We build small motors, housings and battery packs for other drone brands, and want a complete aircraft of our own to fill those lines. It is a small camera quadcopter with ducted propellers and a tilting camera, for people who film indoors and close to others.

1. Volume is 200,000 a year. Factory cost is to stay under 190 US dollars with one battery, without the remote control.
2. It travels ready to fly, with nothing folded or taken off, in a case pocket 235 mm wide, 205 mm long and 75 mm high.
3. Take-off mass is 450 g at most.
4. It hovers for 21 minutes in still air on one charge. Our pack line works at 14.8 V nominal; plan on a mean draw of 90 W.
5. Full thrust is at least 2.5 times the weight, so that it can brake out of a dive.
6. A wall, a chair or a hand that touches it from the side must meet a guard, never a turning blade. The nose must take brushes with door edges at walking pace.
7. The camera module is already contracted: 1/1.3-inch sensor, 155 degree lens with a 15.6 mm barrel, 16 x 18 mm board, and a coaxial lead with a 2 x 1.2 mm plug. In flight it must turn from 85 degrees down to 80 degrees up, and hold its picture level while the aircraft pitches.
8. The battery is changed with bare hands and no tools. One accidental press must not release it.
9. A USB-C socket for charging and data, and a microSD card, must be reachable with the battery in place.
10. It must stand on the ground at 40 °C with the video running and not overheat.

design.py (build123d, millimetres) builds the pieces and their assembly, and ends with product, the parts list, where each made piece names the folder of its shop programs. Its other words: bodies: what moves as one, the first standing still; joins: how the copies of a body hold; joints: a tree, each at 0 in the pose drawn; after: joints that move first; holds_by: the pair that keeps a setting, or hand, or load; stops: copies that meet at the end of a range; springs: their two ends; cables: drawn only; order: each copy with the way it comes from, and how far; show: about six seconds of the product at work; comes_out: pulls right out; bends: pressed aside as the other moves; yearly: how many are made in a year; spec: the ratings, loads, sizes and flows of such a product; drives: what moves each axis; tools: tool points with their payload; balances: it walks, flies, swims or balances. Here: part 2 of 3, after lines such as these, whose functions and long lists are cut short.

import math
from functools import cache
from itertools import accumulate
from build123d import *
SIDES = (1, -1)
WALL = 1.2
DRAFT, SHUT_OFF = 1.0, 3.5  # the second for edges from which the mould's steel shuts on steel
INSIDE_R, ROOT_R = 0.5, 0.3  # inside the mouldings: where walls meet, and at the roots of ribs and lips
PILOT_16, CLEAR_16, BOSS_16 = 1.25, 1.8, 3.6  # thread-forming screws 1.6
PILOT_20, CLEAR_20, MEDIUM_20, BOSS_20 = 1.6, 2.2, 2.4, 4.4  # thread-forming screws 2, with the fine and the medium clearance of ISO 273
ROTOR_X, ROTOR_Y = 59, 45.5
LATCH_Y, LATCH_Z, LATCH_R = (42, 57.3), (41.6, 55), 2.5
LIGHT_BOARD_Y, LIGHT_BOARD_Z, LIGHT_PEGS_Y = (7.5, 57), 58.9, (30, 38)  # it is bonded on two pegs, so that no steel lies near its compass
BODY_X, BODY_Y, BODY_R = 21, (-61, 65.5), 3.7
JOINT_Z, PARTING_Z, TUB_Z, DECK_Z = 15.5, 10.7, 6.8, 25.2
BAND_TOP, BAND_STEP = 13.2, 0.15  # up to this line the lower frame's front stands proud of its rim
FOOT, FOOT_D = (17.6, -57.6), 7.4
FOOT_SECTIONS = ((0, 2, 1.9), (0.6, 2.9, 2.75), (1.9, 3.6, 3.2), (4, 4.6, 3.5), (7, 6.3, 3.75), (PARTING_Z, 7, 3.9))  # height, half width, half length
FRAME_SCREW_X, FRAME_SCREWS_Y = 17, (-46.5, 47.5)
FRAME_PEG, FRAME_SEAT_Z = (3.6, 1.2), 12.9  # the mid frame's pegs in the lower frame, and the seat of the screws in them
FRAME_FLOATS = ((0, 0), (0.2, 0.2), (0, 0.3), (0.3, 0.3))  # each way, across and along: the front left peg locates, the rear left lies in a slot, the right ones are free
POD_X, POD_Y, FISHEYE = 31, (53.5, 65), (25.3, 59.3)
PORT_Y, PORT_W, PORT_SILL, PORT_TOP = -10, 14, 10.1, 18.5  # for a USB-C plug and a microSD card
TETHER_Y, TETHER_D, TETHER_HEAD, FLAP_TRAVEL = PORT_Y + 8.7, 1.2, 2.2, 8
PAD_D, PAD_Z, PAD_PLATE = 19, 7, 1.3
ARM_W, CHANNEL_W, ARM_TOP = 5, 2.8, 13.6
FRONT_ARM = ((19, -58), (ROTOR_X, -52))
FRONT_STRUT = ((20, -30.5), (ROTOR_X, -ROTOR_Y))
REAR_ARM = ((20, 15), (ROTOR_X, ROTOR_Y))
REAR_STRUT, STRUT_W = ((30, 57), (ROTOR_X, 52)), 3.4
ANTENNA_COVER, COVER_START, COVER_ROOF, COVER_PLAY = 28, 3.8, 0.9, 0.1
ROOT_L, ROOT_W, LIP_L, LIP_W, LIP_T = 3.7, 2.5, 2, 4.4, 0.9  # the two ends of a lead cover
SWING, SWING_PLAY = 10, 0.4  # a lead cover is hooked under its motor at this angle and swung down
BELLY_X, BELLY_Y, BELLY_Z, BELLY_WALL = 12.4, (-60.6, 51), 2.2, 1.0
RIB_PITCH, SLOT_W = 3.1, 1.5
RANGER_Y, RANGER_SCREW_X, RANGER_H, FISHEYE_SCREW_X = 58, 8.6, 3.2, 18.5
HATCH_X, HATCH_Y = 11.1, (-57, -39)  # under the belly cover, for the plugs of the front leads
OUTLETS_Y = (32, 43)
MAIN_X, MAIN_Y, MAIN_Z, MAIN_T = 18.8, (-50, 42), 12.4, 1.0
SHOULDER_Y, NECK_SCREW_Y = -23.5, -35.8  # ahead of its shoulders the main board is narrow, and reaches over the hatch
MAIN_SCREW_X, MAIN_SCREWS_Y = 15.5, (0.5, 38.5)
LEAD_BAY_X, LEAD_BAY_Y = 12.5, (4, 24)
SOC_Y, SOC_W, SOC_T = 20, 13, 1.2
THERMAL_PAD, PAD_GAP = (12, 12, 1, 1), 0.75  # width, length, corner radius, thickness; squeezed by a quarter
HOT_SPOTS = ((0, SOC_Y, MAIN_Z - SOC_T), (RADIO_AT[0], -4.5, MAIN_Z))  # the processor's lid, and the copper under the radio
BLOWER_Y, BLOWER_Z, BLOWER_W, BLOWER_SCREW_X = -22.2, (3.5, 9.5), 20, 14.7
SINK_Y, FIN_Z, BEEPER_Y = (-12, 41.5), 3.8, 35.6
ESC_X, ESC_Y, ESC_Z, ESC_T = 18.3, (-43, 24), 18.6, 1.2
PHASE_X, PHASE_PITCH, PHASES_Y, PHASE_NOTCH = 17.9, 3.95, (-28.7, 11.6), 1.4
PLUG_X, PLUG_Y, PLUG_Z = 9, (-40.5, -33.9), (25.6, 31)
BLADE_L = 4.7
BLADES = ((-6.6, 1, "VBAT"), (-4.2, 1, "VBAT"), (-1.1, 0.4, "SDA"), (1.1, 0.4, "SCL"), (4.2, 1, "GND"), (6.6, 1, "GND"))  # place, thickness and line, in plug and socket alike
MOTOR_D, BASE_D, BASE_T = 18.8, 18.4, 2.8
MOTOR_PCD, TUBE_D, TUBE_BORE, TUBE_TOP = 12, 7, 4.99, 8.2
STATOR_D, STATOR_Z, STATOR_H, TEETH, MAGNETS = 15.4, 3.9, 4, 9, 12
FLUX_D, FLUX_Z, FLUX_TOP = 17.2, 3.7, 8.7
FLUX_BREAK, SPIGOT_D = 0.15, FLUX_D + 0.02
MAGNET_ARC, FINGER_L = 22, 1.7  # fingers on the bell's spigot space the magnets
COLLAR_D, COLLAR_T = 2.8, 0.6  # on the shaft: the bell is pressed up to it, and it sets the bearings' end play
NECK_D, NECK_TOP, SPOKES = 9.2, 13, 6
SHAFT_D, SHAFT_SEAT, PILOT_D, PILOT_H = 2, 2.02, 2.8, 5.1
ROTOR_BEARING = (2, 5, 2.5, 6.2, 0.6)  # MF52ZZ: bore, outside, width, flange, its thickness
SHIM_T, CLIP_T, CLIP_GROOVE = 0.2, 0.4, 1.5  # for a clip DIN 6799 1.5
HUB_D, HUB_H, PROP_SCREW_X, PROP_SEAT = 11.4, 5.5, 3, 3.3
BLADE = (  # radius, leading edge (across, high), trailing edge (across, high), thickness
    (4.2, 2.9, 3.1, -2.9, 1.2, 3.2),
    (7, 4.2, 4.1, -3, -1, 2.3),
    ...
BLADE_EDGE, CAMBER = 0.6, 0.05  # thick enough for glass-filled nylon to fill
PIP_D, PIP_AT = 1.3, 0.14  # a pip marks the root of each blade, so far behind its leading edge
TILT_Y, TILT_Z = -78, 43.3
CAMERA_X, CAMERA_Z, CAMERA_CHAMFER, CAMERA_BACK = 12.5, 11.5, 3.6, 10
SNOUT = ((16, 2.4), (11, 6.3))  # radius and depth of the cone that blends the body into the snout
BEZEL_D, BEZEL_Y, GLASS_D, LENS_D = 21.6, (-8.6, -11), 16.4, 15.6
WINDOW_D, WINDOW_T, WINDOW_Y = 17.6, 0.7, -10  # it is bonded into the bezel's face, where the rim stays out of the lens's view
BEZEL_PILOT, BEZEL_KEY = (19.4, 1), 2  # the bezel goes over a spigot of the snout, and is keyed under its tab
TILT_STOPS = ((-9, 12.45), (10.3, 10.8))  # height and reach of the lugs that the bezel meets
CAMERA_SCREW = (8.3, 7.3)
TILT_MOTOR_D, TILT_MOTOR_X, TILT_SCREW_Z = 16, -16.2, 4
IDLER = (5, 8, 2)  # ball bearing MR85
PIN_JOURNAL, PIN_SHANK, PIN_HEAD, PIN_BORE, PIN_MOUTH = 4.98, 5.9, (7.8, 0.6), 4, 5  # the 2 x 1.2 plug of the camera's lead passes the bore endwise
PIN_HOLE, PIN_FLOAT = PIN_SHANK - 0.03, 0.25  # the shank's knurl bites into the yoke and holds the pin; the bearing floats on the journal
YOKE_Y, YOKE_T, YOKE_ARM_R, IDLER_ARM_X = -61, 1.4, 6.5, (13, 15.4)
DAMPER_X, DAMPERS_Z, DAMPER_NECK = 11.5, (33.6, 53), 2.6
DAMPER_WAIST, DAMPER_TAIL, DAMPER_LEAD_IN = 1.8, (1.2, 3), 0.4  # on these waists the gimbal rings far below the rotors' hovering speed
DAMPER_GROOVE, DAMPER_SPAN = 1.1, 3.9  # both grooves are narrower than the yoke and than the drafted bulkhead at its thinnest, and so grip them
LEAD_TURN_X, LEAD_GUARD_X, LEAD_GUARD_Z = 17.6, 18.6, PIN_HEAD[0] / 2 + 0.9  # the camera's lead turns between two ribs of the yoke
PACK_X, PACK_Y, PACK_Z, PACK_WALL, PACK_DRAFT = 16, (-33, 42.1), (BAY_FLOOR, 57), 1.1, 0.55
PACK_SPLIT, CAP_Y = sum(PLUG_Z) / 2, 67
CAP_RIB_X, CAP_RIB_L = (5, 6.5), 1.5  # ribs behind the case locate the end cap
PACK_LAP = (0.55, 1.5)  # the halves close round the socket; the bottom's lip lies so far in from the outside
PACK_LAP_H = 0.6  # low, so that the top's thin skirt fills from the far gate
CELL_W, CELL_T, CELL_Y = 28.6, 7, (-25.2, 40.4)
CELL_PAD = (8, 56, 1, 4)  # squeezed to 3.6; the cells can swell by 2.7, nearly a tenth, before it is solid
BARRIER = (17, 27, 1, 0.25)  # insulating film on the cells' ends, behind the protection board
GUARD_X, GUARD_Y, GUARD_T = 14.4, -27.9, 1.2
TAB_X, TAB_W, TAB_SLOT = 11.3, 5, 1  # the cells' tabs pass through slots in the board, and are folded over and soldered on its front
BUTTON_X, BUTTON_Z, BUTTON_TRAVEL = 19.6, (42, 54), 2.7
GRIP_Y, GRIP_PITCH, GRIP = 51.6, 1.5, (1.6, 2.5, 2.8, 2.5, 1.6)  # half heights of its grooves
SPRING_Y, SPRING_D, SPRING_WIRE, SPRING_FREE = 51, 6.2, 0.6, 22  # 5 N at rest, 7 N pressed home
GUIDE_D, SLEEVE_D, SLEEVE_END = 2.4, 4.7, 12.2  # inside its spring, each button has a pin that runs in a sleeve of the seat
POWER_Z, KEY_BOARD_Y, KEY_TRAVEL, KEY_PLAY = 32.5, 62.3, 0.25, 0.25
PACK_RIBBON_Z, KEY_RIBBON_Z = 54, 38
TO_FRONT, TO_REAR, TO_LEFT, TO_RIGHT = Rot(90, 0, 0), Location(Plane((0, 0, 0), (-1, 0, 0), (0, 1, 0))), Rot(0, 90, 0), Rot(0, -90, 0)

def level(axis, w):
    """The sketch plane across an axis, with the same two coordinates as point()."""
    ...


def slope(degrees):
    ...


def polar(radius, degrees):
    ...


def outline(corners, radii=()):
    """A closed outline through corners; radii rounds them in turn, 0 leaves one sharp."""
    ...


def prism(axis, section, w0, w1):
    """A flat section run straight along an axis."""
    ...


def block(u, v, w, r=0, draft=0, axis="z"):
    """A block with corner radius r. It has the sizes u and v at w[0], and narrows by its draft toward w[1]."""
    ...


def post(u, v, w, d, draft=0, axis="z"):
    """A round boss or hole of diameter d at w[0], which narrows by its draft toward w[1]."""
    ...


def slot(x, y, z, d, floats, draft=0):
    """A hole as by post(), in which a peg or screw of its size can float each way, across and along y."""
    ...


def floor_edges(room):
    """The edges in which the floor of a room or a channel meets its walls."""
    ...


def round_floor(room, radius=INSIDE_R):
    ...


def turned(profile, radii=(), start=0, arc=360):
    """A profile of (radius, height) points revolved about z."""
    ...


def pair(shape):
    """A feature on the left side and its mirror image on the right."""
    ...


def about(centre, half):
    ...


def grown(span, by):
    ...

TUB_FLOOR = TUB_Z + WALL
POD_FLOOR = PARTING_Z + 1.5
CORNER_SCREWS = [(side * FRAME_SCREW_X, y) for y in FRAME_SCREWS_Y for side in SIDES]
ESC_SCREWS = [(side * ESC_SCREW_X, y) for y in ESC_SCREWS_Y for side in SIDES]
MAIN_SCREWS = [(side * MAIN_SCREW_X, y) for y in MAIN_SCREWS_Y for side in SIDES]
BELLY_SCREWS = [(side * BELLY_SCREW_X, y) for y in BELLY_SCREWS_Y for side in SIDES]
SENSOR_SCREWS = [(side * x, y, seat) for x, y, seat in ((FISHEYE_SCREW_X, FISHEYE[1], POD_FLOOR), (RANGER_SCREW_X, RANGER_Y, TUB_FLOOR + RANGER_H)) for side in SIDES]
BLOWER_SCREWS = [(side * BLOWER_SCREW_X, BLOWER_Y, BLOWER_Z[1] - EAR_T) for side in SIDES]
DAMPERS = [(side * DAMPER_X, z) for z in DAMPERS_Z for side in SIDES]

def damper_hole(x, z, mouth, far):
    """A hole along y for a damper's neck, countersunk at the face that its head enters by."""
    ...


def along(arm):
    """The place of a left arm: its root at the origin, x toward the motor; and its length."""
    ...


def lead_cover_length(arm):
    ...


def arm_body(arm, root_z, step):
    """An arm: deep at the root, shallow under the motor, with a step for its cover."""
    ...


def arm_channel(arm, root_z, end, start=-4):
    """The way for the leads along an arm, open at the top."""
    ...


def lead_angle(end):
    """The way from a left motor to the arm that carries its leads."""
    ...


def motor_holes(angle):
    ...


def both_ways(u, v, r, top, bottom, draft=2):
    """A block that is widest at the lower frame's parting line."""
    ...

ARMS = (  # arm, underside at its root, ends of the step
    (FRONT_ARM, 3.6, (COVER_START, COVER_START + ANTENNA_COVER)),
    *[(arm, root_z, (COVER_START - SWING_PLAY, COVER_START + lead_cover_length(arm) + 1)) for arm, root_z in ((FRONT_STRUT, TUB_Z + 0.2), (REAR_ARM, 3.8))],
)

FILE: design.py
@cache
def make_lower_frame():
    pad_under = JOINT_Z - PAD_PLATE
    with BuildPart() as left:
        add([arm_body(*arm) for arm in ARMS])
        place, length = along(REAR_STRUT)
        add(place * both_ways((-1, length - 2), about(0, STRUT_W / 2), 0, JOINT_Z - 0.4, 9.4))
        for end in SIDES:
            add([post(ROTOR_X, end * ROTOR_Y, (PARTING_Z, JOINT_Z), PAD_D, 2), post(ROTOR_X, end * ROTOR_Y, (PARTING_Z, PAD_Z), PAD_D, 4.5)])
        add(block((10, POD_X), POD_Y, (PARTING_Z, JOINT_Z), 3.5, DRAFT))
        add(block((BODY_X - 1.6, BODY_X - 0.3), (FOOT[1], FRAME_SCREWS_Y[1]), (TUB_Z + 0.2, 4.2), draft=2))  # skirt between the feet
        foot = turned(((0, 0), (FOOT_D / 2 - 0.5, 0), (FOOT_D / 2, PARTING_Z), (FOOT_D / 2 - 0.08, JOINT_Z), (0, JOINT_Z)), (0, 1.6))
        add([Pos(FRAME_SCREW_X, FRAME_SCREWS_Y[1]) * foot, post(*FOOT, (PARTING_Z, JOINT_Z), FOOT_D, DRAFT), post(*FOOT, (PARTING_Z, BAND_TOP), FOOT_D + 2 * BAND_STEP, DRAFT)])
        flared = Solid.make_loft([Wire([Edge.make_ellipse(a, b, Plane((*FOOT, z)))]) for z, a, b in FOOT_SECTIONS])
        add(flared - block((0, BELLY_X + 0.3), (-70, 0), (-1, TUB_Z + 0.2), draft=DRAFT))
        add(post(FRAME_SCREW_X, FRAME_SCREWS_Y[0], (TUB_Z + 0.2, 4.2), 6.9, 2))
        add([post(MAIN_SCREW_X, y, (TUB_Z + 0.2, 2.8), BOSS_20 - 0.2, 2) for y in MAIN_SCREWS_Y])
        add(post(BLOWER_SCREW_X, BLOWER_Y, (TUB_Z + 0.2, 4.2), BOSS_16, 2))
        add(post(*FISHEYE, (PARTING_Z + 0.1, 9.2), 9.4, 10))
    with BuildPart() as left_rooms:
        for end, arm in ((-1, FRONT_STRUT), (1, REAR_ARM)):
            place, length = along(arm)
            cup = post(ROTOR_X, end * ROTOR_Y, (PAD_Z - 1, pad_under), PAD_D - 2.4, 0.6)
            add(cup - place * block((length - 12, length - 3.3), about(0, ARM_W / 2 + 0.5), (pad_under + 0.1, PAD_Z + 0.3), 1.2, DRAFT))
            add(place * block((length - 12, length - PAD_D / 2 + LIP_L + COVER_PLAY), about(0, LIP_W / 2 + 2 * COVER_PLAY), (JOINT_Z - LIP_T - SWING_PLAY - 0.05, JOINT_Z + 1)))
            add([post(ROTOR_X + x, end * ROTOR_Y + y, (pad_under, JOINT_Z), 2.2) for x, y in motor_holes(lead_angle(end))])
            add(post(ROTOR_X, end * ROTOR_Y, (pad_under - 1.5, JOINT_Z), ROTOR_BEARING[3] + 0.2))
        add([arm_channel(FRONT_ARM, ARMS[0][1], 8.6, -1), arm_channel(FRONT_STRUT, ARMS[1][1], 4.3), arm_channel(REAR_ARM, ARMS[2][1], 4.3)])
        add(post(*FOOT, (JOINT_Z + 0.5, 1.4), FOOT_D - 2.3, 2.4))
        add(block((10, POD_X - WALL), grown(POD_Y, -WALL), (JOINT_Z + 0.5, POD_FLOOR), 2.3, DRAFT))
        add(post(*FISHEYE, (9, POD_FLOOR + 0.1), 6.5))
    with BuildPart() as tub_room:
        add(round_floor(block(about(0, BODY_X - WALL), grown(BODY_Y, -WALL), (JOINT_Z + 0.5, TUB_FLOOR), BODY_R - WALL + 0.3, DRAFT)))
        add([post(x, y, (TUB_Z, JOINT_Z), 7.1, DRAFT) for x, y in CORNER_SCREWS], mode=Mode.SUBTRACT)
        add([post(x, y, (TUB_Z, TUB_FLOOR + 3), BOSS_16, DRAFT) for x, y in BELLY_SCREWS], mode=Mode.SUBTRACT)
    with BuildPart() as frame:
        add(both_ways(about(0, BODY_X), BODY_Y, BODY_R + 0.3, JOINT_Z, TUB_Z))
        add(both_ways(about(0, FOOT[0]), (BODY_Y[0] - BAND_STEP, BODY_Y[0] + 1), 0, BAND_TOP, TUB_Z))
        add(pair(left.part))
        add(tub_room.part, mode=Mode.SUBTRACT)
        add(pair(left_rooms.part), mode=Mode.SUBTRACT)
        for x, y, seat in (*SENSOR_SCREWS, *BLOWER_SCREWS, (0, NECK_SCREW_Y, MAIN_Z), *[(x, y, ESC_Z) for x, y in ESC_SCREWS]):
            add(post(x, y, (seat, TUB_FLOOR - 0.1), BOSS_16 - 0.1, -DRAFT))
            add(post(x, y, (seat, seat - (4.3 if seat == ESC_Z else 3.7)), PILOT_16), mode=Mode.SUBTRACT)
        add([post(x, y, (TUB_Z, ESC_Z - 5.3), 2, DRAFT) for x, y in ESC_SCREWS], mode=Mode.SUBTRACT)
        for (x, y), floats in zip(CORNER_SCREWS, FRAME_FLOATS):
            add([post(x, y, (-1, FRAME_SEAT_Z), 4.7, 0.8), post(x, y, (FRAME_SEAT_Z, JOINT_Z), MEDIUM_20)], mode=Mode.SUBTRACT)
            add(slot(x, y, (JOINT_Z, JOINT_Z - FRAME_PEG[1] - 0.1), FRAME_PEG[0] + 0.08, floats, 2), mode=Mode.SUBTRACT)
        add([post(x, y, (TUB_FLOOR, 2), PILOT_20) for x, y in MAIN_SCREWS], mode=Mode.SUBTRACT)
        add([post(x, y, (TUB_Z, TUB_FLOOR + 3), PILOT_16) for x, y in BELLY_SCREWS], mode=Mode.SUBTRACT)
        add([block(about(0, HATCH_X), span, (TUB_Z - 1, TUB_FLOOR + 1), 1) for span in (HATCH_Y, (BLOWER_Y - BLOWER_W / 2 - 0.3, SINK_Y[1] - 1.3))], mode=Mode.SUBTRACT)  # for the plugs; for blower and fins
        add(block((-4.1, 4.1), about(RANGER_Y, 2.1), (TUB_Z - 1, TUB_FLOOR + 1), 1), mode=Mode.SUBTRACT)
        add(block((17, 25), about(PORT_Y, PORT_W / 2), (PORT_SILL, JOINT_Z + 1), draft=-0.6), mode=Mode.SUBTRACT)
    return frame.part


def arm_cover(length):
    high = ARM_TOP - PARTING_Z
    with BuildPart() as cover:
        with BuildSketch(Plane.YZ):
            Trapezoid(ARM_W, high, 90 - DRAFT, align=(Align.CENTER, Align.MIN))
            fillet(vertices().group_by(Axis.Y)[-1], 0.9)
            Rectangle(CHANNEL_W + 0.1, high - COVER_ROOF, align=(Align.CENTER, Align.MIN), mode=Mode.SUBTRACT)
        extrude(amount=length)
    return cover.part


def make_antenna_cover():
    return arm_cover(ANTENNA_COVER)


def lead_cover(arm):
    """It goes on after the leads are laid, and needs no screw: the lip at its end hooks under the motor, and the mid frame holds the tongue at its root down."""
    end, roof, top = lead_cover_length(arm), ARM_TOP - PARTING_Z, JOINT_Z - PARTING_Z - COVER_PLAY
    tongue = ((0.5, roof - COVER_ROOF), (0.5, roof), (WALL - ROOT_L, roof), (WALL - ROOT_L, top), (-ROOT_L, top), (-ROOT_L, roof - COVER_ROOF))
    lip = ((end - WALL, roof - COVER_ROOF), (end, roof - COVER_ROOF), (end, top - LIP_T), (end + LIP_L, top - LIP_T), (end + LIP_L, top), (end - WALL, top))
    with BuildPart() as cover:
        add(arm_cover(end))
        add([prism("y", outline(side), *about(0, width / 2)) for side, width in ((tongue, ROOT_W), (lip, LIP_W))])
    return cover.part


def make_front_lead_cover():
    return lead_cover(FRONT_STRUT)


def make_rear_lead_cover():
    return lead_cover(REAR_ARM)


def belly_shape(inset=0.0):
    """The belly cover, which ramps up to the front; with an inset, the room in it."""
    side = ((BELLY_Y[0] - 1, 6 + inset), (BELLY_Y[0] + 11, BELLY_Z + inset), (BELLY_Y[1] + 1, BELLY_Z + inset), (BELLY_Y[1] + 1, 10), (BELLY_Y[0] - 1, 10))
    with BuildPart() as shape:
        add(block(about(0, BELLY_X - inset), (BELLY_Y[0] + inset, BELLY_Y[1] - inset), (TUB_Z + bool(inset) / 2, 1), 2 - inset, 3))
        add(prism("x", outline(side, (0, 8 - inset)), -20, 20), mode=Mode.INTERSECT)
        if inset:
            fillet(floor_edges(shape.part), INSIDE_R)
    return shape.part


def make_belly_cover():
    with BuildPart() as cover:
        add(belly_shape())
        add(belly_shape(BELLY_WALL), mode=Mode.SUBTRACT)
        add([post(x, y, (BELLY_Z + 0.5, TUB_Z), 5.6, 2) for x, y in BELLY_SCREWS])
        for x, y in BELLY_SCREWS:
            add([post(x, y, (BELLY_Z, TUB_Z - 1.2), 3.5, DRAFT), post(x, y, (BELLY_Z, TUB_Z), CLEAR_16)], mode=Mode.SUBTRACT)
        add(pair(block((BLOWER_W / 2 + 0.15, BELLY_X - 0.7), about(BLOWER_Y + 6, 0.5), (BELLY_Z + 0.5, TUB_Z), draft=0.55)))  # these keep warm air from going back round the blower
        for span, count in (((BELLY_Y[0] - 3, BELLY_Y[0] + 17), 7), (OUTLETS_Y, 6)):
            with GridLocations(RIB_PITCH, 0, count, 1):
                add(block(about(0, SLOT_W / 2 + 0.05), span, (BELLY_Z - 0.5, TUB_Z + 0.5), 0.6, DRAFT), mode=Mode.SUBTRACT)
    return cover.part


def make_port_flap():
    high, tether_z, catch = (PORT_SILL, PORT_TOP), JOINT_Z + TETHER_D / 2 + 0.1, BODY_X - 1.55 - FLAP_TRAVEL
    with BuildPart() as flap:
        add(block(about(PORT_Y, PORT_W / 2 + 0.9), grown(high, 0.8), (BODY_X, BODY_X + 0.9), 1.2, axis="x"))
        add(block(about(PORT_Y, 2.5), (PORT_SILL - 1.6, PORT_SILL + 0.4), (BODY_X, BODY_X + 1.8), 0.8, axis="x"))  # tab for a fingernail
        add(block((PORT_Y, TETHER_Y + 1.4), about(tether_z, 1.5), (BODY_X, BODY_X + 0.9), 1.2, axis="x"))
        add([post(TETHER_Y, tether_z, (BODY_X, catch), TETHER_D + 0.1, 0.55, "x"), post(TETHER_Y, tether_z, (catch, catch - 1.8), TETHER_HEAD, 20, "x")])
        add(block(about(PORT_Y, PORT_W / 2), high, (BODY_X, BODY_X - 2), 0.5, axis="x"))
        barbs = [(BODY_X - depth, PORT_Y + side * (PORT_W / 2 + out)) for side in SIDES for depth, out in ((1.35, -0.1), (1.45, 0.35), (2, -0.1))[::side]]
        add(prism("z", outline(barbs), PARTING_Z + 0.8, JOINT_Z - 0.3))
        add(block(about(PORT_Y, PORT_W / 2 - 0.9), (PORT_SILL - 1, PORT_TOP - 0.9), (BODY_X, BODY_X - 3), 0.3, axis="x"), mode=Mode.SUBTRACT)  # open below for the end of the card
    return flap.part


def make_heat_sink():
    top = TUB_FLOOR + 1.2
    with BuildPart() as sink:
        add(block((-12.4, 12.4), SINK_Y, (TUB_FLOOR, top), 2, 3))
        for y in MAIN_SCREWS_Y:
            add(block(about(0, MAIN_SCREW_X), about(y, 2.6), (TUB_FLOOR, top), draft=3))
        add([post(x, y, (TUB_FLOOR, MAIN_Z), 5.6, 3) for x, y in MAIN_SCREWS])
        add([block(about(x, SOC_W / 2), about(y, SOC_W / 2), (top, z - PAD_GAP), 1, 5) for x, y, z in HOT_SPOTS])
        for k in range(-3, 4):
            add(block(about(k * RIB_PITCH, 0.8), (SINK_Y[0] + 2, SINK_Y[1] - 2 if k else BEEPER_Y - 3), (TUB_FLOOR, FIN_Z), 0.7, 3.5))
        for height in (TUB_FLOOR, top):
            plate = sink.faces().filter_by(Plane.XY).filter_by_position(Axis.Z, *about(height, 0.01)).sort_by(SortBy.AREA)[-1]
            fillet([edge for wire in plate.inner_wires() for edge in wire.edges()], 0.5)
        add([post(x, y, (MAIN_Z, TUB_FLOOR), 3, 3) for x, y in MAIN_SCREWS], mode=Mode.SUBTRACT)
        add(post(0, BEEPER_Y, (top, TUB_FLOOR), 3.2, 3), mode=Mode.SUBTRACT)  # lets the beeper out
    return sink.part


def soft_pad(width, length, radius, thickness):
    with BuildPart() as pad:
        with BuildSketch():
            RectangleRounded(width, length, radius)
        extrude(amount=thickness)
    return pad.part


def make_thermal_pad():
    return soft_pad(*THERMAL_PAD)


# ---------------------------------------------------------------- motor and propeller; z from the motor's seat

BEARING_TOP = TUBE_TOP + ROTOR_BEARING[4]
SHIM_Z = -ROTOR_BEARING[4] - SHIM_T
CLIP_Z = SHIM_Z - CLIP_T
SHAFT_Z = (CLIP_Z - 0.8, NECK_TOP + 3)
BELL_RIM, BELL_SEAT = STATOR_Z + STATOR_H, BEARING_TOP + COLLAR_T
BELL_TOP = ((NECK_D - 0.2, NECK_TOP), (NECK_D, 11), (16, 10.5), (MOTOR_D, FLUX_TOP + 0.4))  # diameter and height


def motor_base(stock=0.0):
    """The base with its bearing tube; the leads leave toward +x. With stock, as cast."""
    tube, seat = TUBE_D / 2 - 0.02, STATOR_Z
    lean, lead_in = 0.15 if stock else 0, 0.2
    with BuildPart() as base:
        add(turned(((0, -stock), (BASE_D / 2, -stock), (BASE_D / 2 - 0.1, BASE_T + 0.5), (BASE_D / 2 - 1.1, BASE_T + 0.5), (BASE_D / 2 - 1.4, BASE_T), (4.15, BASE_T), (4, seat + stock), (tube + stock + lean, seat + stock), (tube + stock, TUBE_TOP + stock - lead_in), (tube + stock - lead_in - lean / 20, TUBE_TOP + stock), (0, TUBE_TOP + stock))))
        add(block((4.6, 12), about(0, CHANNEL_W / 2), (-1, BASE_T + 1), 0.8, -3), mode=Mode.SUBTRACT)
        for angle in (120, 240):  # cooling windows
            add(post(*polar(MOTOR_PCD / 2, angle), (-1, BASE_T + 1), 2.8, -3), mode=Mode.SUBTRACT)
    return base.part


def make_motor_base():
    with BuildPart() as base:
        add(motor_base())
        add(post(0, 0, (0, TUBE_TOP), TUBE_BORE), mode=Mode.SUBTRACT)
        chamfer([edge for edge in base.edges().filter_by(GeomType.CIRCLE) if abs(edge.radius - TUBE_BORE / 2) < 1e-6], 0.15)
        add([post(x, y, (0, BASE_T + 1), 2) for x, y in motor_holes(0)], mode=Mode.SUBTRACT)
    return base.part


def motor_bell(stock=0.0):
    """The top of the rotor: neck, spokes and a rim with a spigot, from which fingers reach between the magnets. With stock, as cast."""
    spigot, rim, ends = SPIGOT_D / 2, MOTOR_D / 2 + stock, BELL_RIM - FINGER_L
    top = ((0, NECK_TOP + stock), *[(d / 2 + stock, z + stock) for d, z in BELL_TOP], (rim, FLUX_TOP - stock))
    under = ((spigot + stock, FLUX_TOP - stock), (spigot + stock, ends), (7.9, ends), (7.8, BELL_RIM), (7.3, 9.4), (2.1, 9.7), (1.9, BELL_SEAT - stock), (0, BELL_SEAT - stock))
    half = MAGNET_ARC / 2 + 0.2
    with BuildPart() as bell:
        add(turned((*top, *under)))
        with BuildSketch(level("z", BELL_RIM)):
            with PolarLocations(0, MAGNETS):
                add(outline([polar(r, a) for r, a in ((7, -half), (10, -half), (10, half), (7, half))]))
        extrude(amount=-FINGER_L, taper=-2, mode=Mode.SUBTRACT)
        with BuildSketch(level("z", 8.5)):
            with PolarLocations(0, SPOKES, 30):
                add(outline([polar(r, a) for r, a in ((5.1, -17), (7.4, -21), (7.6, 0), (7.4, 21), (5.1, 17))], (0.6, 0.6, 5, 0.6, 0.6)))
        extrude(amount=5, taper=-2, mode=Mode.SUBTRACT)
    return bell.part


def make_motor_bell():
    with BuildPart() as bell:
        add(motor_bell())
        add(post(0, 0, (0, NECK_TOP), SHAFT_D), mode=Mode.SUBTRACT)
        add([post(side * PROP_SCREW_X, 0, (8.5, NECK_TOP), 1.6) for side in SIDES], mode=Mode.SUBTRACT)
    return bell.part


def make_flux_ring():
    with BuildPart() as ring:
        with BuildSketch(level("z", FLUX_Z)):
            Circle(MOTOR_D / 2)
            Circle(FLUX_D / 2, mode=Mode.SUBTRACT)
        extrude(amount=FLUX_TOP - FLUX_Z)
        chamfer(ring.edges().group_by(Axis.Z)[-1].sort_by(SortBy.RADIUS)[0], FLUX_BREAK)
        chamfer(ring.edges().group_by(Axis.Z)[-1].sort_by(SortBy.RADIUS)[-1], 0.1)
    return ring.part


def make_motor_shaft():
    low, high, r, seat, groove, collar = *SHAFT_Z, SHAFT_D / 2, SHAFT_SEAT / 2, CLIP_GROOVE / 2, COLLAR_D / 2
    with BuildPart() as shaft:
        with BuildSketch(Plane.XZ):
            Polygon((0, low), (r - 0.2, low), (r, low + 0.2), (r, CLIP_Z - 0.1), (groove, CLIP_Z - 0.1), (groove, SHIM_Z), (r, SHIM_Z), (r, BEARING_TOP), (collar, BEARING_TOP), (collar, BELL_SEAT), (seat, BELL_SEAT),
                    (seat, high - 0.2), (seat - 0.2, high), (0, high), align=None)
        revolve(axis=Axis.Z)
    return shaft.part


def make_hub_pilot():
    with BuildPart() as pilot:
        with BuildSketch(level("z", NECK_TOP)):
            Circle(PILOT_D / 2)
            Circle(SHAFT_D / 2, mode=Mode.SUBTRACT)
        extrude(amount=PILOT_H)
        chamfer(pilot.edges().filter_by(GeomType.CIRCLE).group_by(Axis.Z)[-1].sort_by(SortBy.RADIUS)[-1], 0.2)
    return pilot.part


def make_stator_core():
    with BuildPart() as core:
        with BuildSketch(level("z", STATOR_Z)):
            Circle(STATOR_D / 2)
            Circle(STATOR_D / 2 - 0.55, mode=Mode.SUBTRACT)
            with PolarLocations(STATOR_D / 2, TEETH, 180 / TEETH):
                Rectangle(2, 1.1, mode=Mode.SUBTRACT)
            with PolarLocations(5.7, TEETH):
                Rectangle(3.2, 1.4)
            Circle(TUBE_D / 2 + 0.9)
            Circle(TUBE_D / 2, mode=Mode.SUBTRACT)
        extrude(amount=STATOR_H)
        chamfer(core.edges().filter_by(GeomType.CIRCLE).group_by(SortBy.RADIUS)[0], 0.15)
    return core.part


def make_stator_winding():
    with BuildPart() as winding:
        coil = block((-1.5, 1.5), (STATOR_Z - 0.85, STATOR_Z + STATOR_H + 1.1), (4.45, 6.95), 1, axis="x") - block((-0.7, 0.7), (STATOR_Z, STATOR_Z + STATOR_H), (4, 8), axis="x")
        with PolarLocations(0, TEETH):
            add(coil)
        add(turned(((4.1, STATOR_Z + STATOR_H + 0.1), (4.8, STATOR_Z + STATOR_H + 0.1), (4.8, STATOR_Z + STATOR_H + 0.7), (4.1, STATOR_Z + STATOR_H + 0.7))))  # the links from coil to coil
    return winding.part


def make_magnet():
    with BuildPart() as magnet:
        add(turned(((STATOR_D / 2 + 0.2, STATOR_Z), (FLUX_D / 2 - 0.02, STATOR_Z), (FLUX_D / 2 - 0.02, STATOR_Z + STATOR_H), (STATOR_D / 2 + 0.2, STATOR_Z + STATOR_H)), (), -MAGNET_ARC / 2, MAGNET_ARC))
    return magnet.part


def sleeve(bore, outside, z):
    with BuildPart() as ring:
        with BuildSketch(level("z", z[0])):
            Circle(outside / 2)
            Circle(bore / 2, mode=Mode.SUBTRACT)
        extrude(amount=z[1] - z[0])
    return ring.part


def make_rotor_bearing_inner():
    return sleeve(ROTOR_BEARING[0], 2.9, (0, ROTOR_BEARING[2]))


def make_rotor_bearing_outer():
    bore, outside, width, flange, thick = ROTOR_BEARING
    with BuildPart() as ring:
        add(turned(((1.5, 0.15), (2.1, 0.15), (2.1, 0), (flange / 2, 0), (flange / 2, thick), (outside / 2, thick), (outside / 2, width), (2.1, width), (2.1, width - 0.15), (1.5, width - 0.15))))
    return ring.part


def make_shim():
    return sleeve(2.05, 3, (0, SHIM_T))


def make_e_clip():
    with BuildPart() as clip:
        add(sleeve(1.5, 4, (0, CLIP_T)))
        add(prism("z", outline(((0, 0.64), (2.1, 0.64), (2.1, -0.64), (0, -0.64))), 0, CLIP_T), mode=Mode.SUBTRACT)
    return clip.part


def camber_line(row, part):
    """A point of a blade section's middle line, from 0 at the leading edge to 1 at the trailing edge."""
    radius, lead, lead_z, trail, trail_z, _ = row
    return Vector(radius, lead + (trail - lead) * part, lead_z + (trail_z - lead_z) * part + 4 * CAMBER * (lead - trail) * part * (1 - part))


def blade_section(row):
    upright = math.hypot(row[1] - row[3], row[2] - row[4]) / (row[1] - row[3])
    shape = ((0, 0), (0.08, 0.55), (0.3, 1), (0.55, 0.9), (0.8, 0.6), (1, 0))
    skins = [[camber_line(row, part) + Vector(0, 0, side * upright * (BLADE_EDGE + (row[5] - BLADE_EDGE) * full) / 2) for part, full in shape] for side in SIDES]
    splines = [Edge.make_spline(skin, parameters=[part for part, _ in shape]) for skin in skins]
    return Wire([splines[0], Edge.make_line(skins[0][-1], skins[1][-1]), splines[1], Edge.make_line(skins[1][0], skins[0][0])])


@cache
def make_anticlockwise_propeller():
    with BuildPart() as propeller:
        add(turned(((0, 0), (HUB_D / 2 - 0.05, 0), (HUB_D / 2, HUB_H / 2), (HUB_D / 2 - 0.05, HUB_H), (0, HUB_H)), (0, 0, 0, 0.4)))
        blade = Solid.make_loft([blade_section(row) for row in BLADE])
        pip = camber_line(BLADE[2], PIP_AT)
        blade = blade.fuse(post(pip.X, pip.Y, (pip.Z + 0.1, pip.Z + 1.15), PIP_D, 12))
        add([blade.rotate(Axis.Z, 120 * k) for k in range(3)])
        for side in SIDES:
            add([post(side * PROP_SCREW_X, 0, (PROP_SEAT, HUB_H), 3.4), post(side * PROP_SCREW_X, 0, (0, HUB_H), CLEAR_16)], mode=Mode.SUBTRACT)
        with BuildSketch(level("z", HUB_H)):
            with PolarLocations(0, 2, 90):
                add(outline([polar(r, a) for r, a in ((2.8, -24), (4.8, -30), (4.9, 0), (4.8, 30), (2.8, 24))], (0.5, 0.6, 4, 0.6, 0.5)))
        extrude(amount=1.2 - HUB_H, taper=DRAFT, mode=Mode.SUBTRACT)
        add([post(0, 0, (0, HUB_H), PILOT_D + 0.05), post(0, 0, (PROP_SEAT, HUB_H), 3.6)], mode=Mode.SUBTRACT)
    return propeller.part


def make_clockwise_propeller():
    with BuildPart() as propeller:
        add(make_anticlockwise_propeller())
        mirror(about=Plane.XZ, mode=Mode.REPLACE)
    return propeller.part


# ---------------------------------------------------------------- camera and gimbal; from the tilt axis

CAMERA_SCREWS = [(side * CAMERA_SCREW[0], end * CAMERA_SCREW[1]) for side in SIDES for end in SIDES]
CAMERA_WALL = 1.1
IDLER_X = (CAMERA_X - 0.9 - IDLER[2], CAMERA_X - 0.9)
HUB_FLATS = (5, 4)
PLATE_Y = (YOKE_Y - YOKE_T - TILT_Y, YOKE_Y - TILT_Y)


def camera_section(inset, y):
    """The body across the lens's axis: a rectangle with cut corners, which narrows away from the seam."""
    less = inset + abs(y) * slope(1.5)
    x, z, cut = CAMERA_X - less, CAMERA_Z - less, CAMERA_CHAMFER - less * (2 - math.sqrt(2))
    left = ((x - cut, -z), (x, cut - z), (x, z - cut), (x - cut, z))
    return level("y", y) * outline((*left, *[(-u, -v) for u, v in left]), [3 - less] * 8).outer_wire()

def camera_rear(inset=0.0):
    """The body behind the seam; with an inset, the room in it."""
    with BuildPart() as half:
        add(Solid.make_loft([camera_section(inset, y) for y in (0, CAMERA_BACK - inset)], ruled=True))
        fillet(half.edges().group_by(Axis.Y)[-1], 2.4 - inset)
    return half.part


def camera_nose(*profile, radii=(), inset=0.0):
    """The body ahead of the seam, within a profile of (radius, depth) points."""
    with BuildPart() as half:
        add(Solid.make_loft([camera_section(inset, y) for y in (0, BEZEL_Y[0] - 1)], ruled=True))
        add(TO_FRONT * turned(((0, 0), (profile[0][0], 0), *profile, (0, profile[-1][1])), (0, 0, *radii), 45), mode=Mode.INTERSECT)
    return half.part


def camera_seats():
    """What the two halves close round: the flats of the motor's hub on the right, the bearing on the left."""
    hub = block(about(0, HUB_FLATS[0] / 2), about(0, HUB_FLATS[1] / 2), (-CAMERA_X - 1, -CAMERA_X + 2), axis="x")
    return [hub, post(0, 0, (IDLER_X[0] - 0.2, IDLER_X[1]), IDLER[1], axis="x"), post(0, 0, (8, CAMERA_X + 1), IDLER[1] - 1.2, axis="x")]


def corner_bosses(depth, radius):
    """The four bosses for the screws, each run into its corner."""
    return [block((x - math.copysign(radius, x), 2 * x), (z - math.copysign(radius, z), 2 * z), (depth, 0), radius, DRAFT, "y") for x, z in CAMERA_SCREWS]


def bearing_block(way):
    return block((IDLER_X[0] - 1.2, CAMERA_X - 0.5), (-7, 7), (way * 12, 0), draft=0.6, axis="y")


def make_camera_front():
    (pilot, lap), face = BEZEL_PILOT, -BEZEL_Y[0]
    with BuildPart() as room:
        add(camera_nose((SNOUT[0][0], SNOUT[0][1] - 1.5), (LENS_D / 2 + 0.7, SNOUT[1][1] + 0.4), (LENS_D / 2 + 0.6, face - CAMERA_WALL), inset=CAMERA_WALL))
        add([*corner_bosses(-face, 1.9), bearing_block(-1)], mode=Mode.SUBTRACT)
    with BuildPart() as shell:
        add(camera_nose(*SNOUT, (BEZEL_D / 2 + 0.05, face - lap), (pilot / 2, face - lap), (pilot / 2 - 0.02, face), radii=(0, 2)))
        add(block(about(0, BEZEL_KEY / 2), (-pilot / 2 - 0.75, 1 - pilot / 2), (lap - face, 0.1 - face), draft=DRAFT, axis="y"))
        add(room.part, mode=Mode.SUBTRACT)
        add(post(0, 0, (0, -face), LENS_D + 0.2, axis="y"), mode=Mode.SUBTRACT)
        add([post(x, z, (0, -4.3), PILOT_16, axis="y") for x, z in CAMERA_SCREWS], mode=Mode.SUBTRACT)
        add(camera_seats(), mode=Mode.SUBTRACT)
    return shell.part


def make_camera_back():
    with BuildPart() as room:
        add(camera_rear(CAMERA_WALL))
        add(corner_bosses(CAMERA_BACK, 2.9), mode=Mode.SUBTRACT)
        add(bearing_block(1), mode=Mode.SUBTRACT)
        add([block((-4, 4), about(side * 4, 0.65), (CAMERA_BACK, 6.6), draft=DRAFT, axis="y") for side in SIDES], mode=Mode.SUBTRACT)  # ribs behind the sensor
    with BuildPart() as shell:
        add(camera_rear())
        add(room.part, mode=Mode.SUBTRACT)
        for x, z in CAMERA_SCREWS:
            add([post(x, z, (1.3, CAMERA_BACK + 1), 3.3, -DRAFT, "y"), post(x, z, (0, 2), CLEAR_16, axis="y")], mode=Mode.SUBTRACT)
        add(camera_seats(), mode=Mode.SUBTRACT)
    return shell.part


def make_bezel():
    """Along z, from the face that lies on the camera's snout."""
    r, depth, pilot, lap = BEZEL_D / 2, BEZEL_Y[0] - BEZEL_Y[1], BEZEL_PILOT[0] / 2 + 0.03, BEZEL_PILOT[1]
    recess, seat = WINDOW_D / 2 + 0.05, BEZEL_Y[0] - WINDOW_Y
    with BuildPart() as bezel:
        add(turned(((pilot + 0.02, -lap), (r, -lap), (r - 0.05, depth), (r - 1.05, depth), (r - 1.3, depth - 0.6), (recess, depth - 0.6), (recess, seat), (GLASS_D / 2, seat), (GLASS_D / 2, 0), (pilot, 0)), (0, 0, 0.4)))
        add(turned(((r - 0.5, -lap), (r + 0.8, -lap), (r + 0.75, depth - 0.4), (r - 0.5, depth - 0.4)), (0, 0, 0.4), -108, 36))  # finger tab
        add(block(about(0, BEZEL_KEY / 2 + 0.05), (-pilot - 0.8, 1 - pilot), (-lap, 0), draft=DRAFT), mode=Mode.SUBTRACT)
        add([Rot(0, 0, angle) * block((r - 1.6, r - rest), about(0, half), (depth - 0.6, depth + 1)) for angle, half, rest in ((62, 0.7, 0.6), (-90, 2.2, -0.2))], mode=Mode.SUBTRACT)  # notches in the rim
    return bezel.part


def make_window():
    with BuildPart() as glass:
        Cylinder(WINDOW_D / 2, WINDOW_T, align=(Align.CENTER, Align.CENTER, Align.MIN))
    return glass.part


def make_lens():
    """Along z from the tilt axis, looking to +z."""
    front = -WINDOW_Y
    with BuildPart() as lens:
        with BuildSketch(Plane.XZ):
            with BuildLine():
                Polyline((0, -3.2), (5, -3.2), (5, 2), (LENS_D / 2, 3), (LENS_D / 2, front - 0.1), (7.2, front - 0.1), (6.9, front - 0.6), (5.6, front - 0.8), (5.4, front - 1.5))
                RadiusArc((5.4, front - 1.5), (0, front - 0.3), -12.75)
                Line((0, front - 0.3), (0, -3.2))
            make_face()
        revolve(axis=Axis.Z)
    return lens.part


def make_image_sensor():
    with BuildPart() as sensor:
        add(block((-8, 8), (-9, 9), (3.2, 6.6), axis="y"))
        add(corner_bosses(CAMERA_BACK, 3.1), mode=Mode.SUBTRACT)
    return sensor.part


def make_tilt_stator():
    with BuildPart() as stator:
        add([post(0, 0, (TILT_MOTOR_X + 0.15, TILT_MOTOR_X + depth), d, axis="x") for depth, d in ((1.1, TILT_MOTOR_D), (2.7, TILT_MOTOR_D - 3))])
        add([post(0, side * TILT_SCREW_Z, (TILT_MOTOR_X, TILT_MOTOR_X + 1), 3, axis="x") for side in SIDES])
        add([post(0, side * TILT_SCREW_Z, (TILT_MOTOR_X, TILT_MOTOR_X + 2.4), 1.6, axis="x") for side in SIDES], mode=Mode.SUBTRACT)
    return stator.part


def make_tilt_rotor():
    inner = -CAMERA_X + CAMERA_WALL + 0.1
    with BuildPart() as rotor:
        add(post(0, 0, (TILT_MOTOR_X + 1.3, -CAMERA_X - 0.05), TILT_MOTOR_D, axis="x"))
        add(post(0, 0, (TILT_MOTOR_X, TILT_MOTOR_X + 2.75), TILT_MOTOR_D - 2.9, axis="x"), mode=Mode.SUBTRACT)
        add(block(about(0, HUB_FLATS[0] / 2), about(0, HUB_FLATS[1] / 2), (-CAMERA_X - 0.05, inner), axis="x"))
        add(post(0, 0, (inner, inner + 0.8), 6.6, axis="x"))
    return rotor.part


def make_idler_inner():
    with BuildPart() as ring:
        add(sleeve(IDLER[0], IDLER[0] + 0.9, (0, IDLER[2])))
        chamfer(ring.edges().filter_by(GeomType.CIRCLE).group_by(SortBy.RADIUS)[0], 0.15)
    return ring.part


def make_idler_outer():
    return sleeve(IDLER[0] + 1, IDLER[1], (0, IDLER[2]))


def make_pivot_pin():
    """Along z, which is the camera's x. It is hollow for the camera's lead."""
    tip, seat, head = IDLER_X[0], IDLER_X[1] + PIN_FLOAT, IDLER_ARM_X[1]
    bore, journal, shank, rim, end = PIN_BORE / 2, PIN_JOURNAL / 2, PIN_SHANK / 2, PIN_HEAD[0] / 2, head + PIN_HEAD[1]
    with BuildPart() as pin:
        with BuildSketch(Plane.XZ):
            Polygon((bore, tip), (journal - 0.2, tip), (journal, tip + 0.2), (journal, seat), (shank - 0.15, seat), (shank, seat + 0.3), (shank, head), (rim, head), (rim, end), (PIN_MOUTH / 2, end), (bore, end - PIN_MOUTH / 2 + bore), align=None)
        revolve(axis=Axis.Z)
    return pin.part


def make_lead_bush():
    """It lines the pivot pin, and is flared at the outer end."""
    tip, end, r = IDLER_X[0] - 0.5, IDLER_ARM_X[1] + PIN_HEAD[1], PIN_BORE / 2
    flare = PIN_MOUTH / 2 - r
    with BuildPart() as bush:
        add(turned(((r - 0.3, tip), (r, tip), (r, end - flare), (r + flare, end), (r + flare - 0.2, end + 0.2), (r - 0.3, end - flare + 0.1))))
    return bush.part


def yoke_holes():
    """What the two side slides of the yoke's mould form."""
    return [[post(0, 0, (IDLER_ARM_X[0] - 1, 100), PIN_HOLE, axis="x")], [post(0, side * TILT_SCREW_Z, (TILT_MOTOR_X + 1, -100), CLEAR_16, axis="x") for side in SIDES]]


def make_yoke():
    right, left = TILT_MOTOR_X - YOKE_T - 0.15, IDLER_ARM_X[1] + 0.2
    low, high = (z - TILT_Z for z in DAMPERS_Z)
    face = ((right, -YOKE_ARM_R - 0.5), (-DAMPER_X - 2.8, low - 2.8), (DAMPER_X + 2.8, low - 2.8), (left, -YOKE_ARM_R - 0.5), (left, YOKE_ARM_R + 0.5), (DAMPER_X + 2.8, high + 2.8), (-DAMPER_X - 2.8, high + 2.8), (right, YOKE_ARM_R + 0.5))
    side = outline(((PLATE_Y[0] + 0.1, YOKE_ARM_R + 0.3), (-YOKE_ARM_R, YOKE_ARM_R - 0.1), (-YOKE_ARM_R, 0.1 - YOKE_ARM_R), (PLATE_Y[0] + 0.1, -YOKE_ARM_R - 0.3)), (0, 6.3, 6.3))
    with BuildPart() as yoke:
        add(prism("y", outline(face, (0, 2.5, 2.5, 0, 0, 2.5, 2.5)), *PLATE_Y))
        for seat, back in ((TILT_MOTOR_X, right), IDLER_ARM_X[::-1]):
            root, tip, lean = PLATE_Y[0] + 0.1, -YOKE_ARM_R - 1, slope(0.6)
            plan = outline(((seat + (root - 1.5) * lean, root), (seat, 1.5), (seat, -1.5), (seat + (tip + 1.5) * lean, tip), (back + (root - tip) * lean, tip), (back, root)))  # a flat land at the holes
            add(prism("z", plan, -10, 10) & prism("x", side, -30, 30))
        add([block((-2.5, 2.5), about(z, 0.75), (PLATE_Y[0] + 0.1, reach), draft=0.6, axis="y") for z, reach in TILT_STOPS])
        add(block((-7, 7), (-5, 5), (PLATE_Y[0] - 1, PLATE_Y[1] + 1), 2, axis="y"), mode=Mode.SUBTRACT)
        guard = prism("z", outline(((IDLER_ARM_X[1] - 0.5, -2), (LEAD_GUARD_X - 0.1, -2), (LEAD_GUARD_X, 7), (left, PLATE_Y[1]), (IDLER_ARM_X[1] - 0.5, PLATE_Y[1])), (0, 1.5)), -10, 10)
        add([block((0, 30), about(side * LEAD_GUARD_Z, 0.7), (PLATE_Y[1], -3), draft=0.6, axis="y") & guard for side in SIDES])
        add(block((TILT_MOTOR_X + 0.2, TILT_MOTOR_X + 3.2), (-2, 2), grown(PLATE_Y, 1), axis="y"), mode=Mode.SUBTRACT)  # way for the motor's lead and its plug
        add([damper_hole(x, z - TILT_Z, PLATE_Y[1], PLATE_Y[0] - 1) for x, z in DAMPERS], mode=Mode.SUBTRACT)
        add([hole for holes in yoke_holes() for hole in holes], mode=Mode.SUBTRACT)
    return yoke.part


def make_damper():
    """Along z, from the back of the yoke: a waist between two collars, and at each end a head with the tail that it is pulled through by."""
    wall, neck, waist, tail = DAMPER_GROOVE, DAMPER_NECK / 2, DAMPER_WAIST / 2, DAMPER_TAIL[0] / 2
    end = ((waist, -0.9), (waist + 0.3, -0.6), (2.3, -0.55), (2.3, 0), (neck, 0), (neck, wall), (2, wall), (2, wall + 0.4), (tail, wall + 1.8), (tail, wall + 1.8 + DAMPER_TAIL[1]), (0, wall + 1.8 + DAMPER_TAIL[1]))
    with BuildPart() as damper:
        add(turned((*[(r, -z) for r, z in end[::-1]], *[(r, DAMPER_SPAN + z) for r, z in end])))
    return damper.part


# ---------------------------------------------------------------- battery

CAP_IN = CAP_Y - PACK_WALL
BUTTON_Y = (LATCH_Y[0] + 0.3, LATCH_Y[1] - 0.02)
BUTTON_MID = sum(BUTTON_Z) / 2
FLANGE_X = PACK_X - PACK_WALL - 0.25
SEAT_X, SPRING_FLOOR = 1.1, 16.9
SOCKET_X, SOCKET_Y, SOCKET_RIM = PLUG_X - 0.5, (PACK_Y[0] + 0.1, GUARD_Y), grown(PLUG_Z, -0.3)
CELLS_Z = [PACK_Z[0] + PACK_WALL + (k + 0.5) * CELL_T for k in range(4)]
GUARD_Z, CELLS_TOP = sum(PACK_Z) / 2, CELLS_Z[-1] + CELL_T / 2
KEY_SCREW_X = 11
CHARGE_LIGHTS_X, CHARGE_LIGHTS_Z = (-4.5, -1.5, 1.5, 4.5), 38.6


def pack_half(top, inset=0.0):
    """One half of the case, from the split to its top or bottom; with an inset, the room in it."""
    end = top - math.copysign(inset, top - PACK_SPLIT)
    with BuildPart() as half:
        add(block(about(0, PACK_X - inset), (PACK_Y[0] + inset, PACK_Y[1] + (-inset or 5)), (PACK_SPLIT, end), 2 - inset, PACK_DRAFT))
        fillet(half.edges().group_by(Axis.Z)[0 if top < PACK_SPLIT else -1], 1.6 - inset)
    return half.part


def case_end():
    """All that lies ahead of the case's rear face, which has draft both ways from the split."""
    reach = 35
    rear = PACK_Y[1] - reach * slope(PACK_DRAFT)
    return prism("x", outline(((-50, PACK_SPLIT - reach), (rear, PACK_SPLIT - reach), (PACK_Y[1], PACK_SPLIT), (rear, PACK_SPLIT + reach), (-50, PACK_SPLIT + reach))), -20, 20)


def pack_plan(inset, z, draft=0):
    """The plan of the case, set in from its outside."""
    return block(about(0, PACK_X - inset), grown(PACK_Y, -inset), z, 2 - inset, draft)


def pack_case(top, side_ribs):
    """A half of the case, with slots for the protection board and ribs that locate the end cap."""
    way, rear = math.copysign(1, top - PACK_SPLIT), (PACK_Y[1] - 0.9, PACK_Y[1] + CAP_RIB_L)
    with BuildPart() as case:
        add(pack_half(top))
        add(case_end(), mode=Mode.INTERSECT)
        for x, end in ((CAP_RIB_X, top - way * (PACK_WALL + 0.1)), ((13.3, PACK_X - PACK_WALL - 0.1), side_ribs)):
            add(pair(block(x, rear, (PACK_SPLIT, end), draft=PACK_DRAFT)))
        add(pack_half(top, PACK_WALL), mode=Mode.SUBTRACT)
        for y in grown((GUARD_Y, GUARD_Y + GUARD_T), 0.6):
            add(pair(block((SOCKET_X + 1, PACK_X - 0.6), about(y, 0.55), (top - way * 0.8, top - way * 2.4), draft=PACK_DRAFT)))
    return case.part


def socket_window(end):
    return block(about(0, SOCKET_X + 0.08), (PACK_Y[0] - 1, PACK_Y[0] + 2), (PACK_SPLIT, end + math.copysign(0.05, end - PACK_SPLIT)), draft=PACK_DRAFT)


def make_pack_bottom():
    with BuildPart() as case:
        add(pack_case(PACK_Z[0], PACK_Z[0] + 2.6))
        lip = (PACK_SPLIT + PACK_LAP_H, PACK_Z[0] + 0.9)
        inset = PACK_LAP[1] - 0.05
        add(pack_plan(PACK_LAP[0], lip) - round_floor(block(about(0, PACK_X - inset), grown(PACK_Y, -inset), (lip[0], PACK_Z[0] + PACK_WALL), 0.8, PACK_DRAFT)))
        add([socket_window(end) for end in SOCKET_RIM], mode=Mode.SUBTRACT)
    return case.part


def make_pack_top():
    with BuildPart() as case:
        add(pack_case(PACK_Z[1], BUTTON_Z[0] - 2))
        add([pack_plan(PACK_LAP[0] - 0.04, (PACK_SPLIT, PACK_SPLIT + PACK_LAP_H + 0.1)), socket_window(SOCKET_RIM[1])], mode=Mode.SUBTRACT)
        add(block((-4.4, 4.4), about(PACK_Y[1], 4), (PACK_SPLIT, PACK_RIBBON_Z + 0.8), draft=SHUT_OFF), mode=Mode.SUBTRACT)  # way for the ribbon
    return case.part


def cap_shape(inset=0.0):
    with BuildPart() as shape:
        add(block(about(0, PACK_X - inset), grown(PACK_Z, -inset), (PACK_Y[1] - 0.5, CAP_Y - inset), 2.4 - inset, 0.55, "y"))
        fillet(shape.edges().group_by(Axis.Y)[-1], 1.6 - inset)
    return shape.part


def button_notch():
    notch = ((PACK_Y[1] - 1, BUTTON_Z[0] - 0.35), (BUTTON_Y[1] + 0.15, BUTTON_Z[0] - 0.15), (BUTTON_Y[1] + 0.15, BUTTON_Z[1] + 0.15), (PACK_Y[1] - 1, BUTTON_Z[1] + 0.35))
    return prism("x", outline(notch, (0, 2, 2)), 14, 60)


def make_end_cap():
    with BuildPart() as cap:
        add(cap_shape())
        add([cap_shape(PACK_WALL), case_end()], mode=Mode.SUBTRACT)
        add(pair(block((SEAT_X + 0.1, SEAT_X + 1.1), BUTTON_Z, (CAP_IN, CAP_IN - 3), axis="y")))  # slot for the spring seat
        add([post(side * KEY_SCREW_X, POWER_Z, (CAP_IN, KEY_BOARD_Y), BOSS_16 + 0.1, DRAFT, "y") for side in SIDES])
        add([post(side * KEY_SCREW_X, POWER_Z, (CAP_IN + 0.1, KEY_BOARD_Y), PILOT_16, axis="y") for side in SIDES], mode=Mode.SUBTRACT)
        add(pair(button_notch()), mode=Mode.SUBTRACT)
        add(post(0, POWER_Z, (CAP_IN - 1, CAP_Y), 6.3, axis="y"), mode=Mode.SUBTRACT)
        add(block((-6.1, 6.1), about(CHARGE_LIGHTS_Z, 0.8), (CAP_IN - 1, CAP_Y), 0.7, axis="y"), mode=Mode.SUBTRACT)
    return cap.part


def make_latch_button():
    """The left one, with z from its own middle. Its front is a ramp, its rear edge the hook; its grip is sunk, so that nothing catches on the shell."""
    high = about(0, (BUTTON_Z[1] - BUTTON_Z[0]) / 2)
    ramp = lambda less: prism("z", outline(((10, 30), (PACK_X + 0.7 - less, BUTTON_Y[0] - 0.6 + less), (BUTTON_X - less, BUTTON_Y[0] + 4.4 + less / 2), (BUTTON_X - less, 70), (10, 70)), (0, 0, 3)), -10, 10)
    shoulder = SLEEVE_END + BUTTON_TRAVEL
    with BuildPart() as button:
        add(block(BUTTON_Y, high, (FLANGE_X, BUTTON_X + 1), 2, 0.55, "x"))
        add(ramp(0), mode=Mode.INTERSECT)
        fillet(button.faces().sort_by(Axis.X)[-1].edges().filter_by(lambda edge: edge.center().Y > BUTTON_Y[1] - 1.5), 0.3)
        add(block((BUTTON_Y[0], BUTTON_Y[1] + 1.6), grown(high, 0.7), (FLANGE_X - WALL, FLANGE_X), 1, axis="x"))
        add(block(grown(BUTTON_Y, -1.1), grown(high, -1.1), (FLANGE_X - 1.5, BUTTON_X), 1, DRAFT, "x") & ramp(1.4), mode=Mode.SUBTRACT)
        add(post(SPRING_Y, 0, (BUTTON_X - 1.3, SPRING_FLOOR), SPRING_D + 0.4, DRAFT, "x"))
        add([post(SPRING_Y, 0, (SPRING_FLOOR + 0.1, shoulder), SLEEVE_D, DRAFT, "x"), post(SPRING_Y, 0, (shoulder, SEAT_X + BUTTON_TRAVEL + 0.2), GUIDE_D, 0.55, "x")])
        for k, half in enumerate(GRIP):
            add(block(about(GRIP_Y + (k - len(GRIP) // 2) * GRIP_PITCH, 0.35), about(0, half), (BUTTON_X + 0.1, BUTTON_X - 0.25), 0.3, 5, "x"), mode=Mode.SUBTRACT)
    return button.part


def make_spring_seat():
    with BuildPart() as seat:
        add(block((SPRING_Y - 4, CAP_IN), about(BUTTON_MID, 5), (-SEAT_X, SEAT_X), 1, axis="x"))
        for side in SIDES:
            add(post(SPRING_Y, BUTTON_MID, (side * SEAT_X, side * SLEEVE_END), SLEEVE_D + 0.2, 0.55, "x"))
            add(post(SPRING_Y, BUTTON_MID, (side * SLEEVE_END, side * SEAT_X), GUIDE_D + 0.2, 0.55, "x"), mode=Mode.SUBTRACT)
    return seat.part


def make_latch_spring():
    return sleeve(SPRING_D - 2 * SPRING_WIRE, SPRING_D, (0, SPRING_FLOOR - SEAT_X))


def make_power_button():
    """It rests on the switch, with play behind the cap's wall, so that no tolerance can hold the switch down."""
    stem, face = KEY_PLAY - 1.8, KEY_PLAY + 0.9
    with BuildPart() as button:
        add(turned(((0, stem), (1, stem), (1, -1), (3.8, -1), (3.8, 0), (3, 0), (3, face), (0, face)), (0, 0, 0, 0, 0, 0, 0.3)))
    return button.part


def make_charge_lens():
    with BuildPart() as lens:
        add(block((-7, 7), (-1.6, 1.6), (-1, 0), 0.8))
        add(block((-6, 6), (-0.7, 0.7), (0, PACK_WALL), 0.6))
    return lens.part


def make_cell():
    with BuildPart() as cell:
        add(block(about(0, CELL_W / 2), CELL_Y, (0, CELL_T)))
        fillet(cell.edges(), 1)
    return cell.part


def make_cell_pad():
    return soft_pad(*CELL_PAD)


def make_cell_barrier():
    return soft_pad(*BARRIER)


def make_battery_plug():
    with BuildPart() as plug:
        add(block(about(0, PLUG_X), PLUG_Y, (ESC_Z + ESC_T, PLUG_Z[1]), 0.5))
        add([block(about(x, t / 2), (PLUG_Y[1], PLUG_Y[1] + BLADE_L), grown(PLUG_Z, -1.1)) for x, t, _ in BLADES])
    return plug.part


def make_battery_socket():
    with BuildPart() as socket:
        add(block(about(0, SOCKET_X), SOCKET_Y, SOCKET_RIM))
        add([block(about(x, t / 2 + 0.02), (PLUG_Y[1], GUARD_Y - 0.4), grown(PLUG_Z, -0.8)) for x, t, _ in BLADES], mode=Mode.SUBTRACT)
    return socket.part


# ---------------------------------------------------------------- boards (bare) and bought units


def bare_board(x, y, thickness, holes=(), hole=CLEAR_16, bays=(), bay_r=1, small_holes=()):
    with BuildPart() as board:
        with BuildSketch():
            add(outline(((x[0], y[0]), (x[1], y[0]), (x[1], y[1]), (x[0], y[1])), [1.5] * 4))
            for u, v in bays:
                add(outline(((u[0], v[0]), (u[1], v[0]), (u[1], v[1]), (u[0], v[1])), [bay_r] * 4), mode=Mode.SUBTRACT)
            for places, d in ((holes, hole), (small_holes, CLEAR_16)):
                if places:
                    with Locations(*places):
                        Circle(d / 2, mode=Mode.SUBTRACT)
        extrude(amount=thickness)
    return board.part


def make_main_board():
    bays = [((side * LEAD_BAY_X, side * 25), span) for side in SIDES for span in (LEAD_BAY_Y, (MAIN_Y[0] - 5, SHOULDER_Y))]
    return bare_board(about(0, MAIN_X), MAIN_Y, MAIN_T, MAIN_SCREWS, CLEAR_20, bays, small_holes=[(0, NECK_SCREW_Y)])


def make_speed_controller():
    """The motors' leads are laid into notches in its edges, and soldered from above."""
    notches = [((side * (PHASE_X - PHASE_NOTCH / 2), side * 25), about(y + k * PHASE_PITCH, PHASE_NOTCH / 2)) for side in SIDES for y in PHASES_Y for k in (-1, 0, 1)]
    return bare_board(about(0, ESC_X), ESC_Y, ESC_T, ESC_SCREWS, bays=notches, bay_r=0.6)


def make_protection_board():
    slots = [((side * (TAB_X - TAB_W / 2 - 0.5), side * 20), about(z - GUARD_Z, TAB_SLOT / 2 + 0.05)) for side in SIDES for z in CELLS_Z]
    return bare_board(about(0, GUARD_X), about(0, PACK_Z[1] - PACK_WALL - GUARD_Z), GUARD_T, bays=slots, bay_r=0.5)


def make_light_board():
    return bare_board((-5.6, 5.6), LIGHT_BOARD_Y, 0.8, [(0, y) for y in LIGHT_PEGS_Y])


def make_key_board():
    return bare_board((-13.8, 13.8), (-5.5, 8), 0.8, [(side * KEY_SCREW_X, 0) for side in SIDES])


def make_processor():
    with BuildPart() as chip:
        Box(SOC_W, SOC_W, SOC_T, align=(Align.CENTER, Align.CENTER, Align.MAX))
    return chip.part


def make_key_switch():
    with BuildPart() as switch:
        add(block((-2.1, 2.1), (-1.4, 1.4), (0, 1.4), 0.3))
        add([post(0, 0, (0.8 - KEY_TRAVEL, 1.1), 2.25), post(0, 0, (1.1, 1.4), 1.65)], mode=Mode.SUBTRACT)
    return switch.part


def make_key_plunger():
    with BuildPart() as plunger:
        add([post(0, 0, (0.8, 1.1), 2.2), post(0, 0, (1.1, 1.8), 1.6)])
    return plunger.part
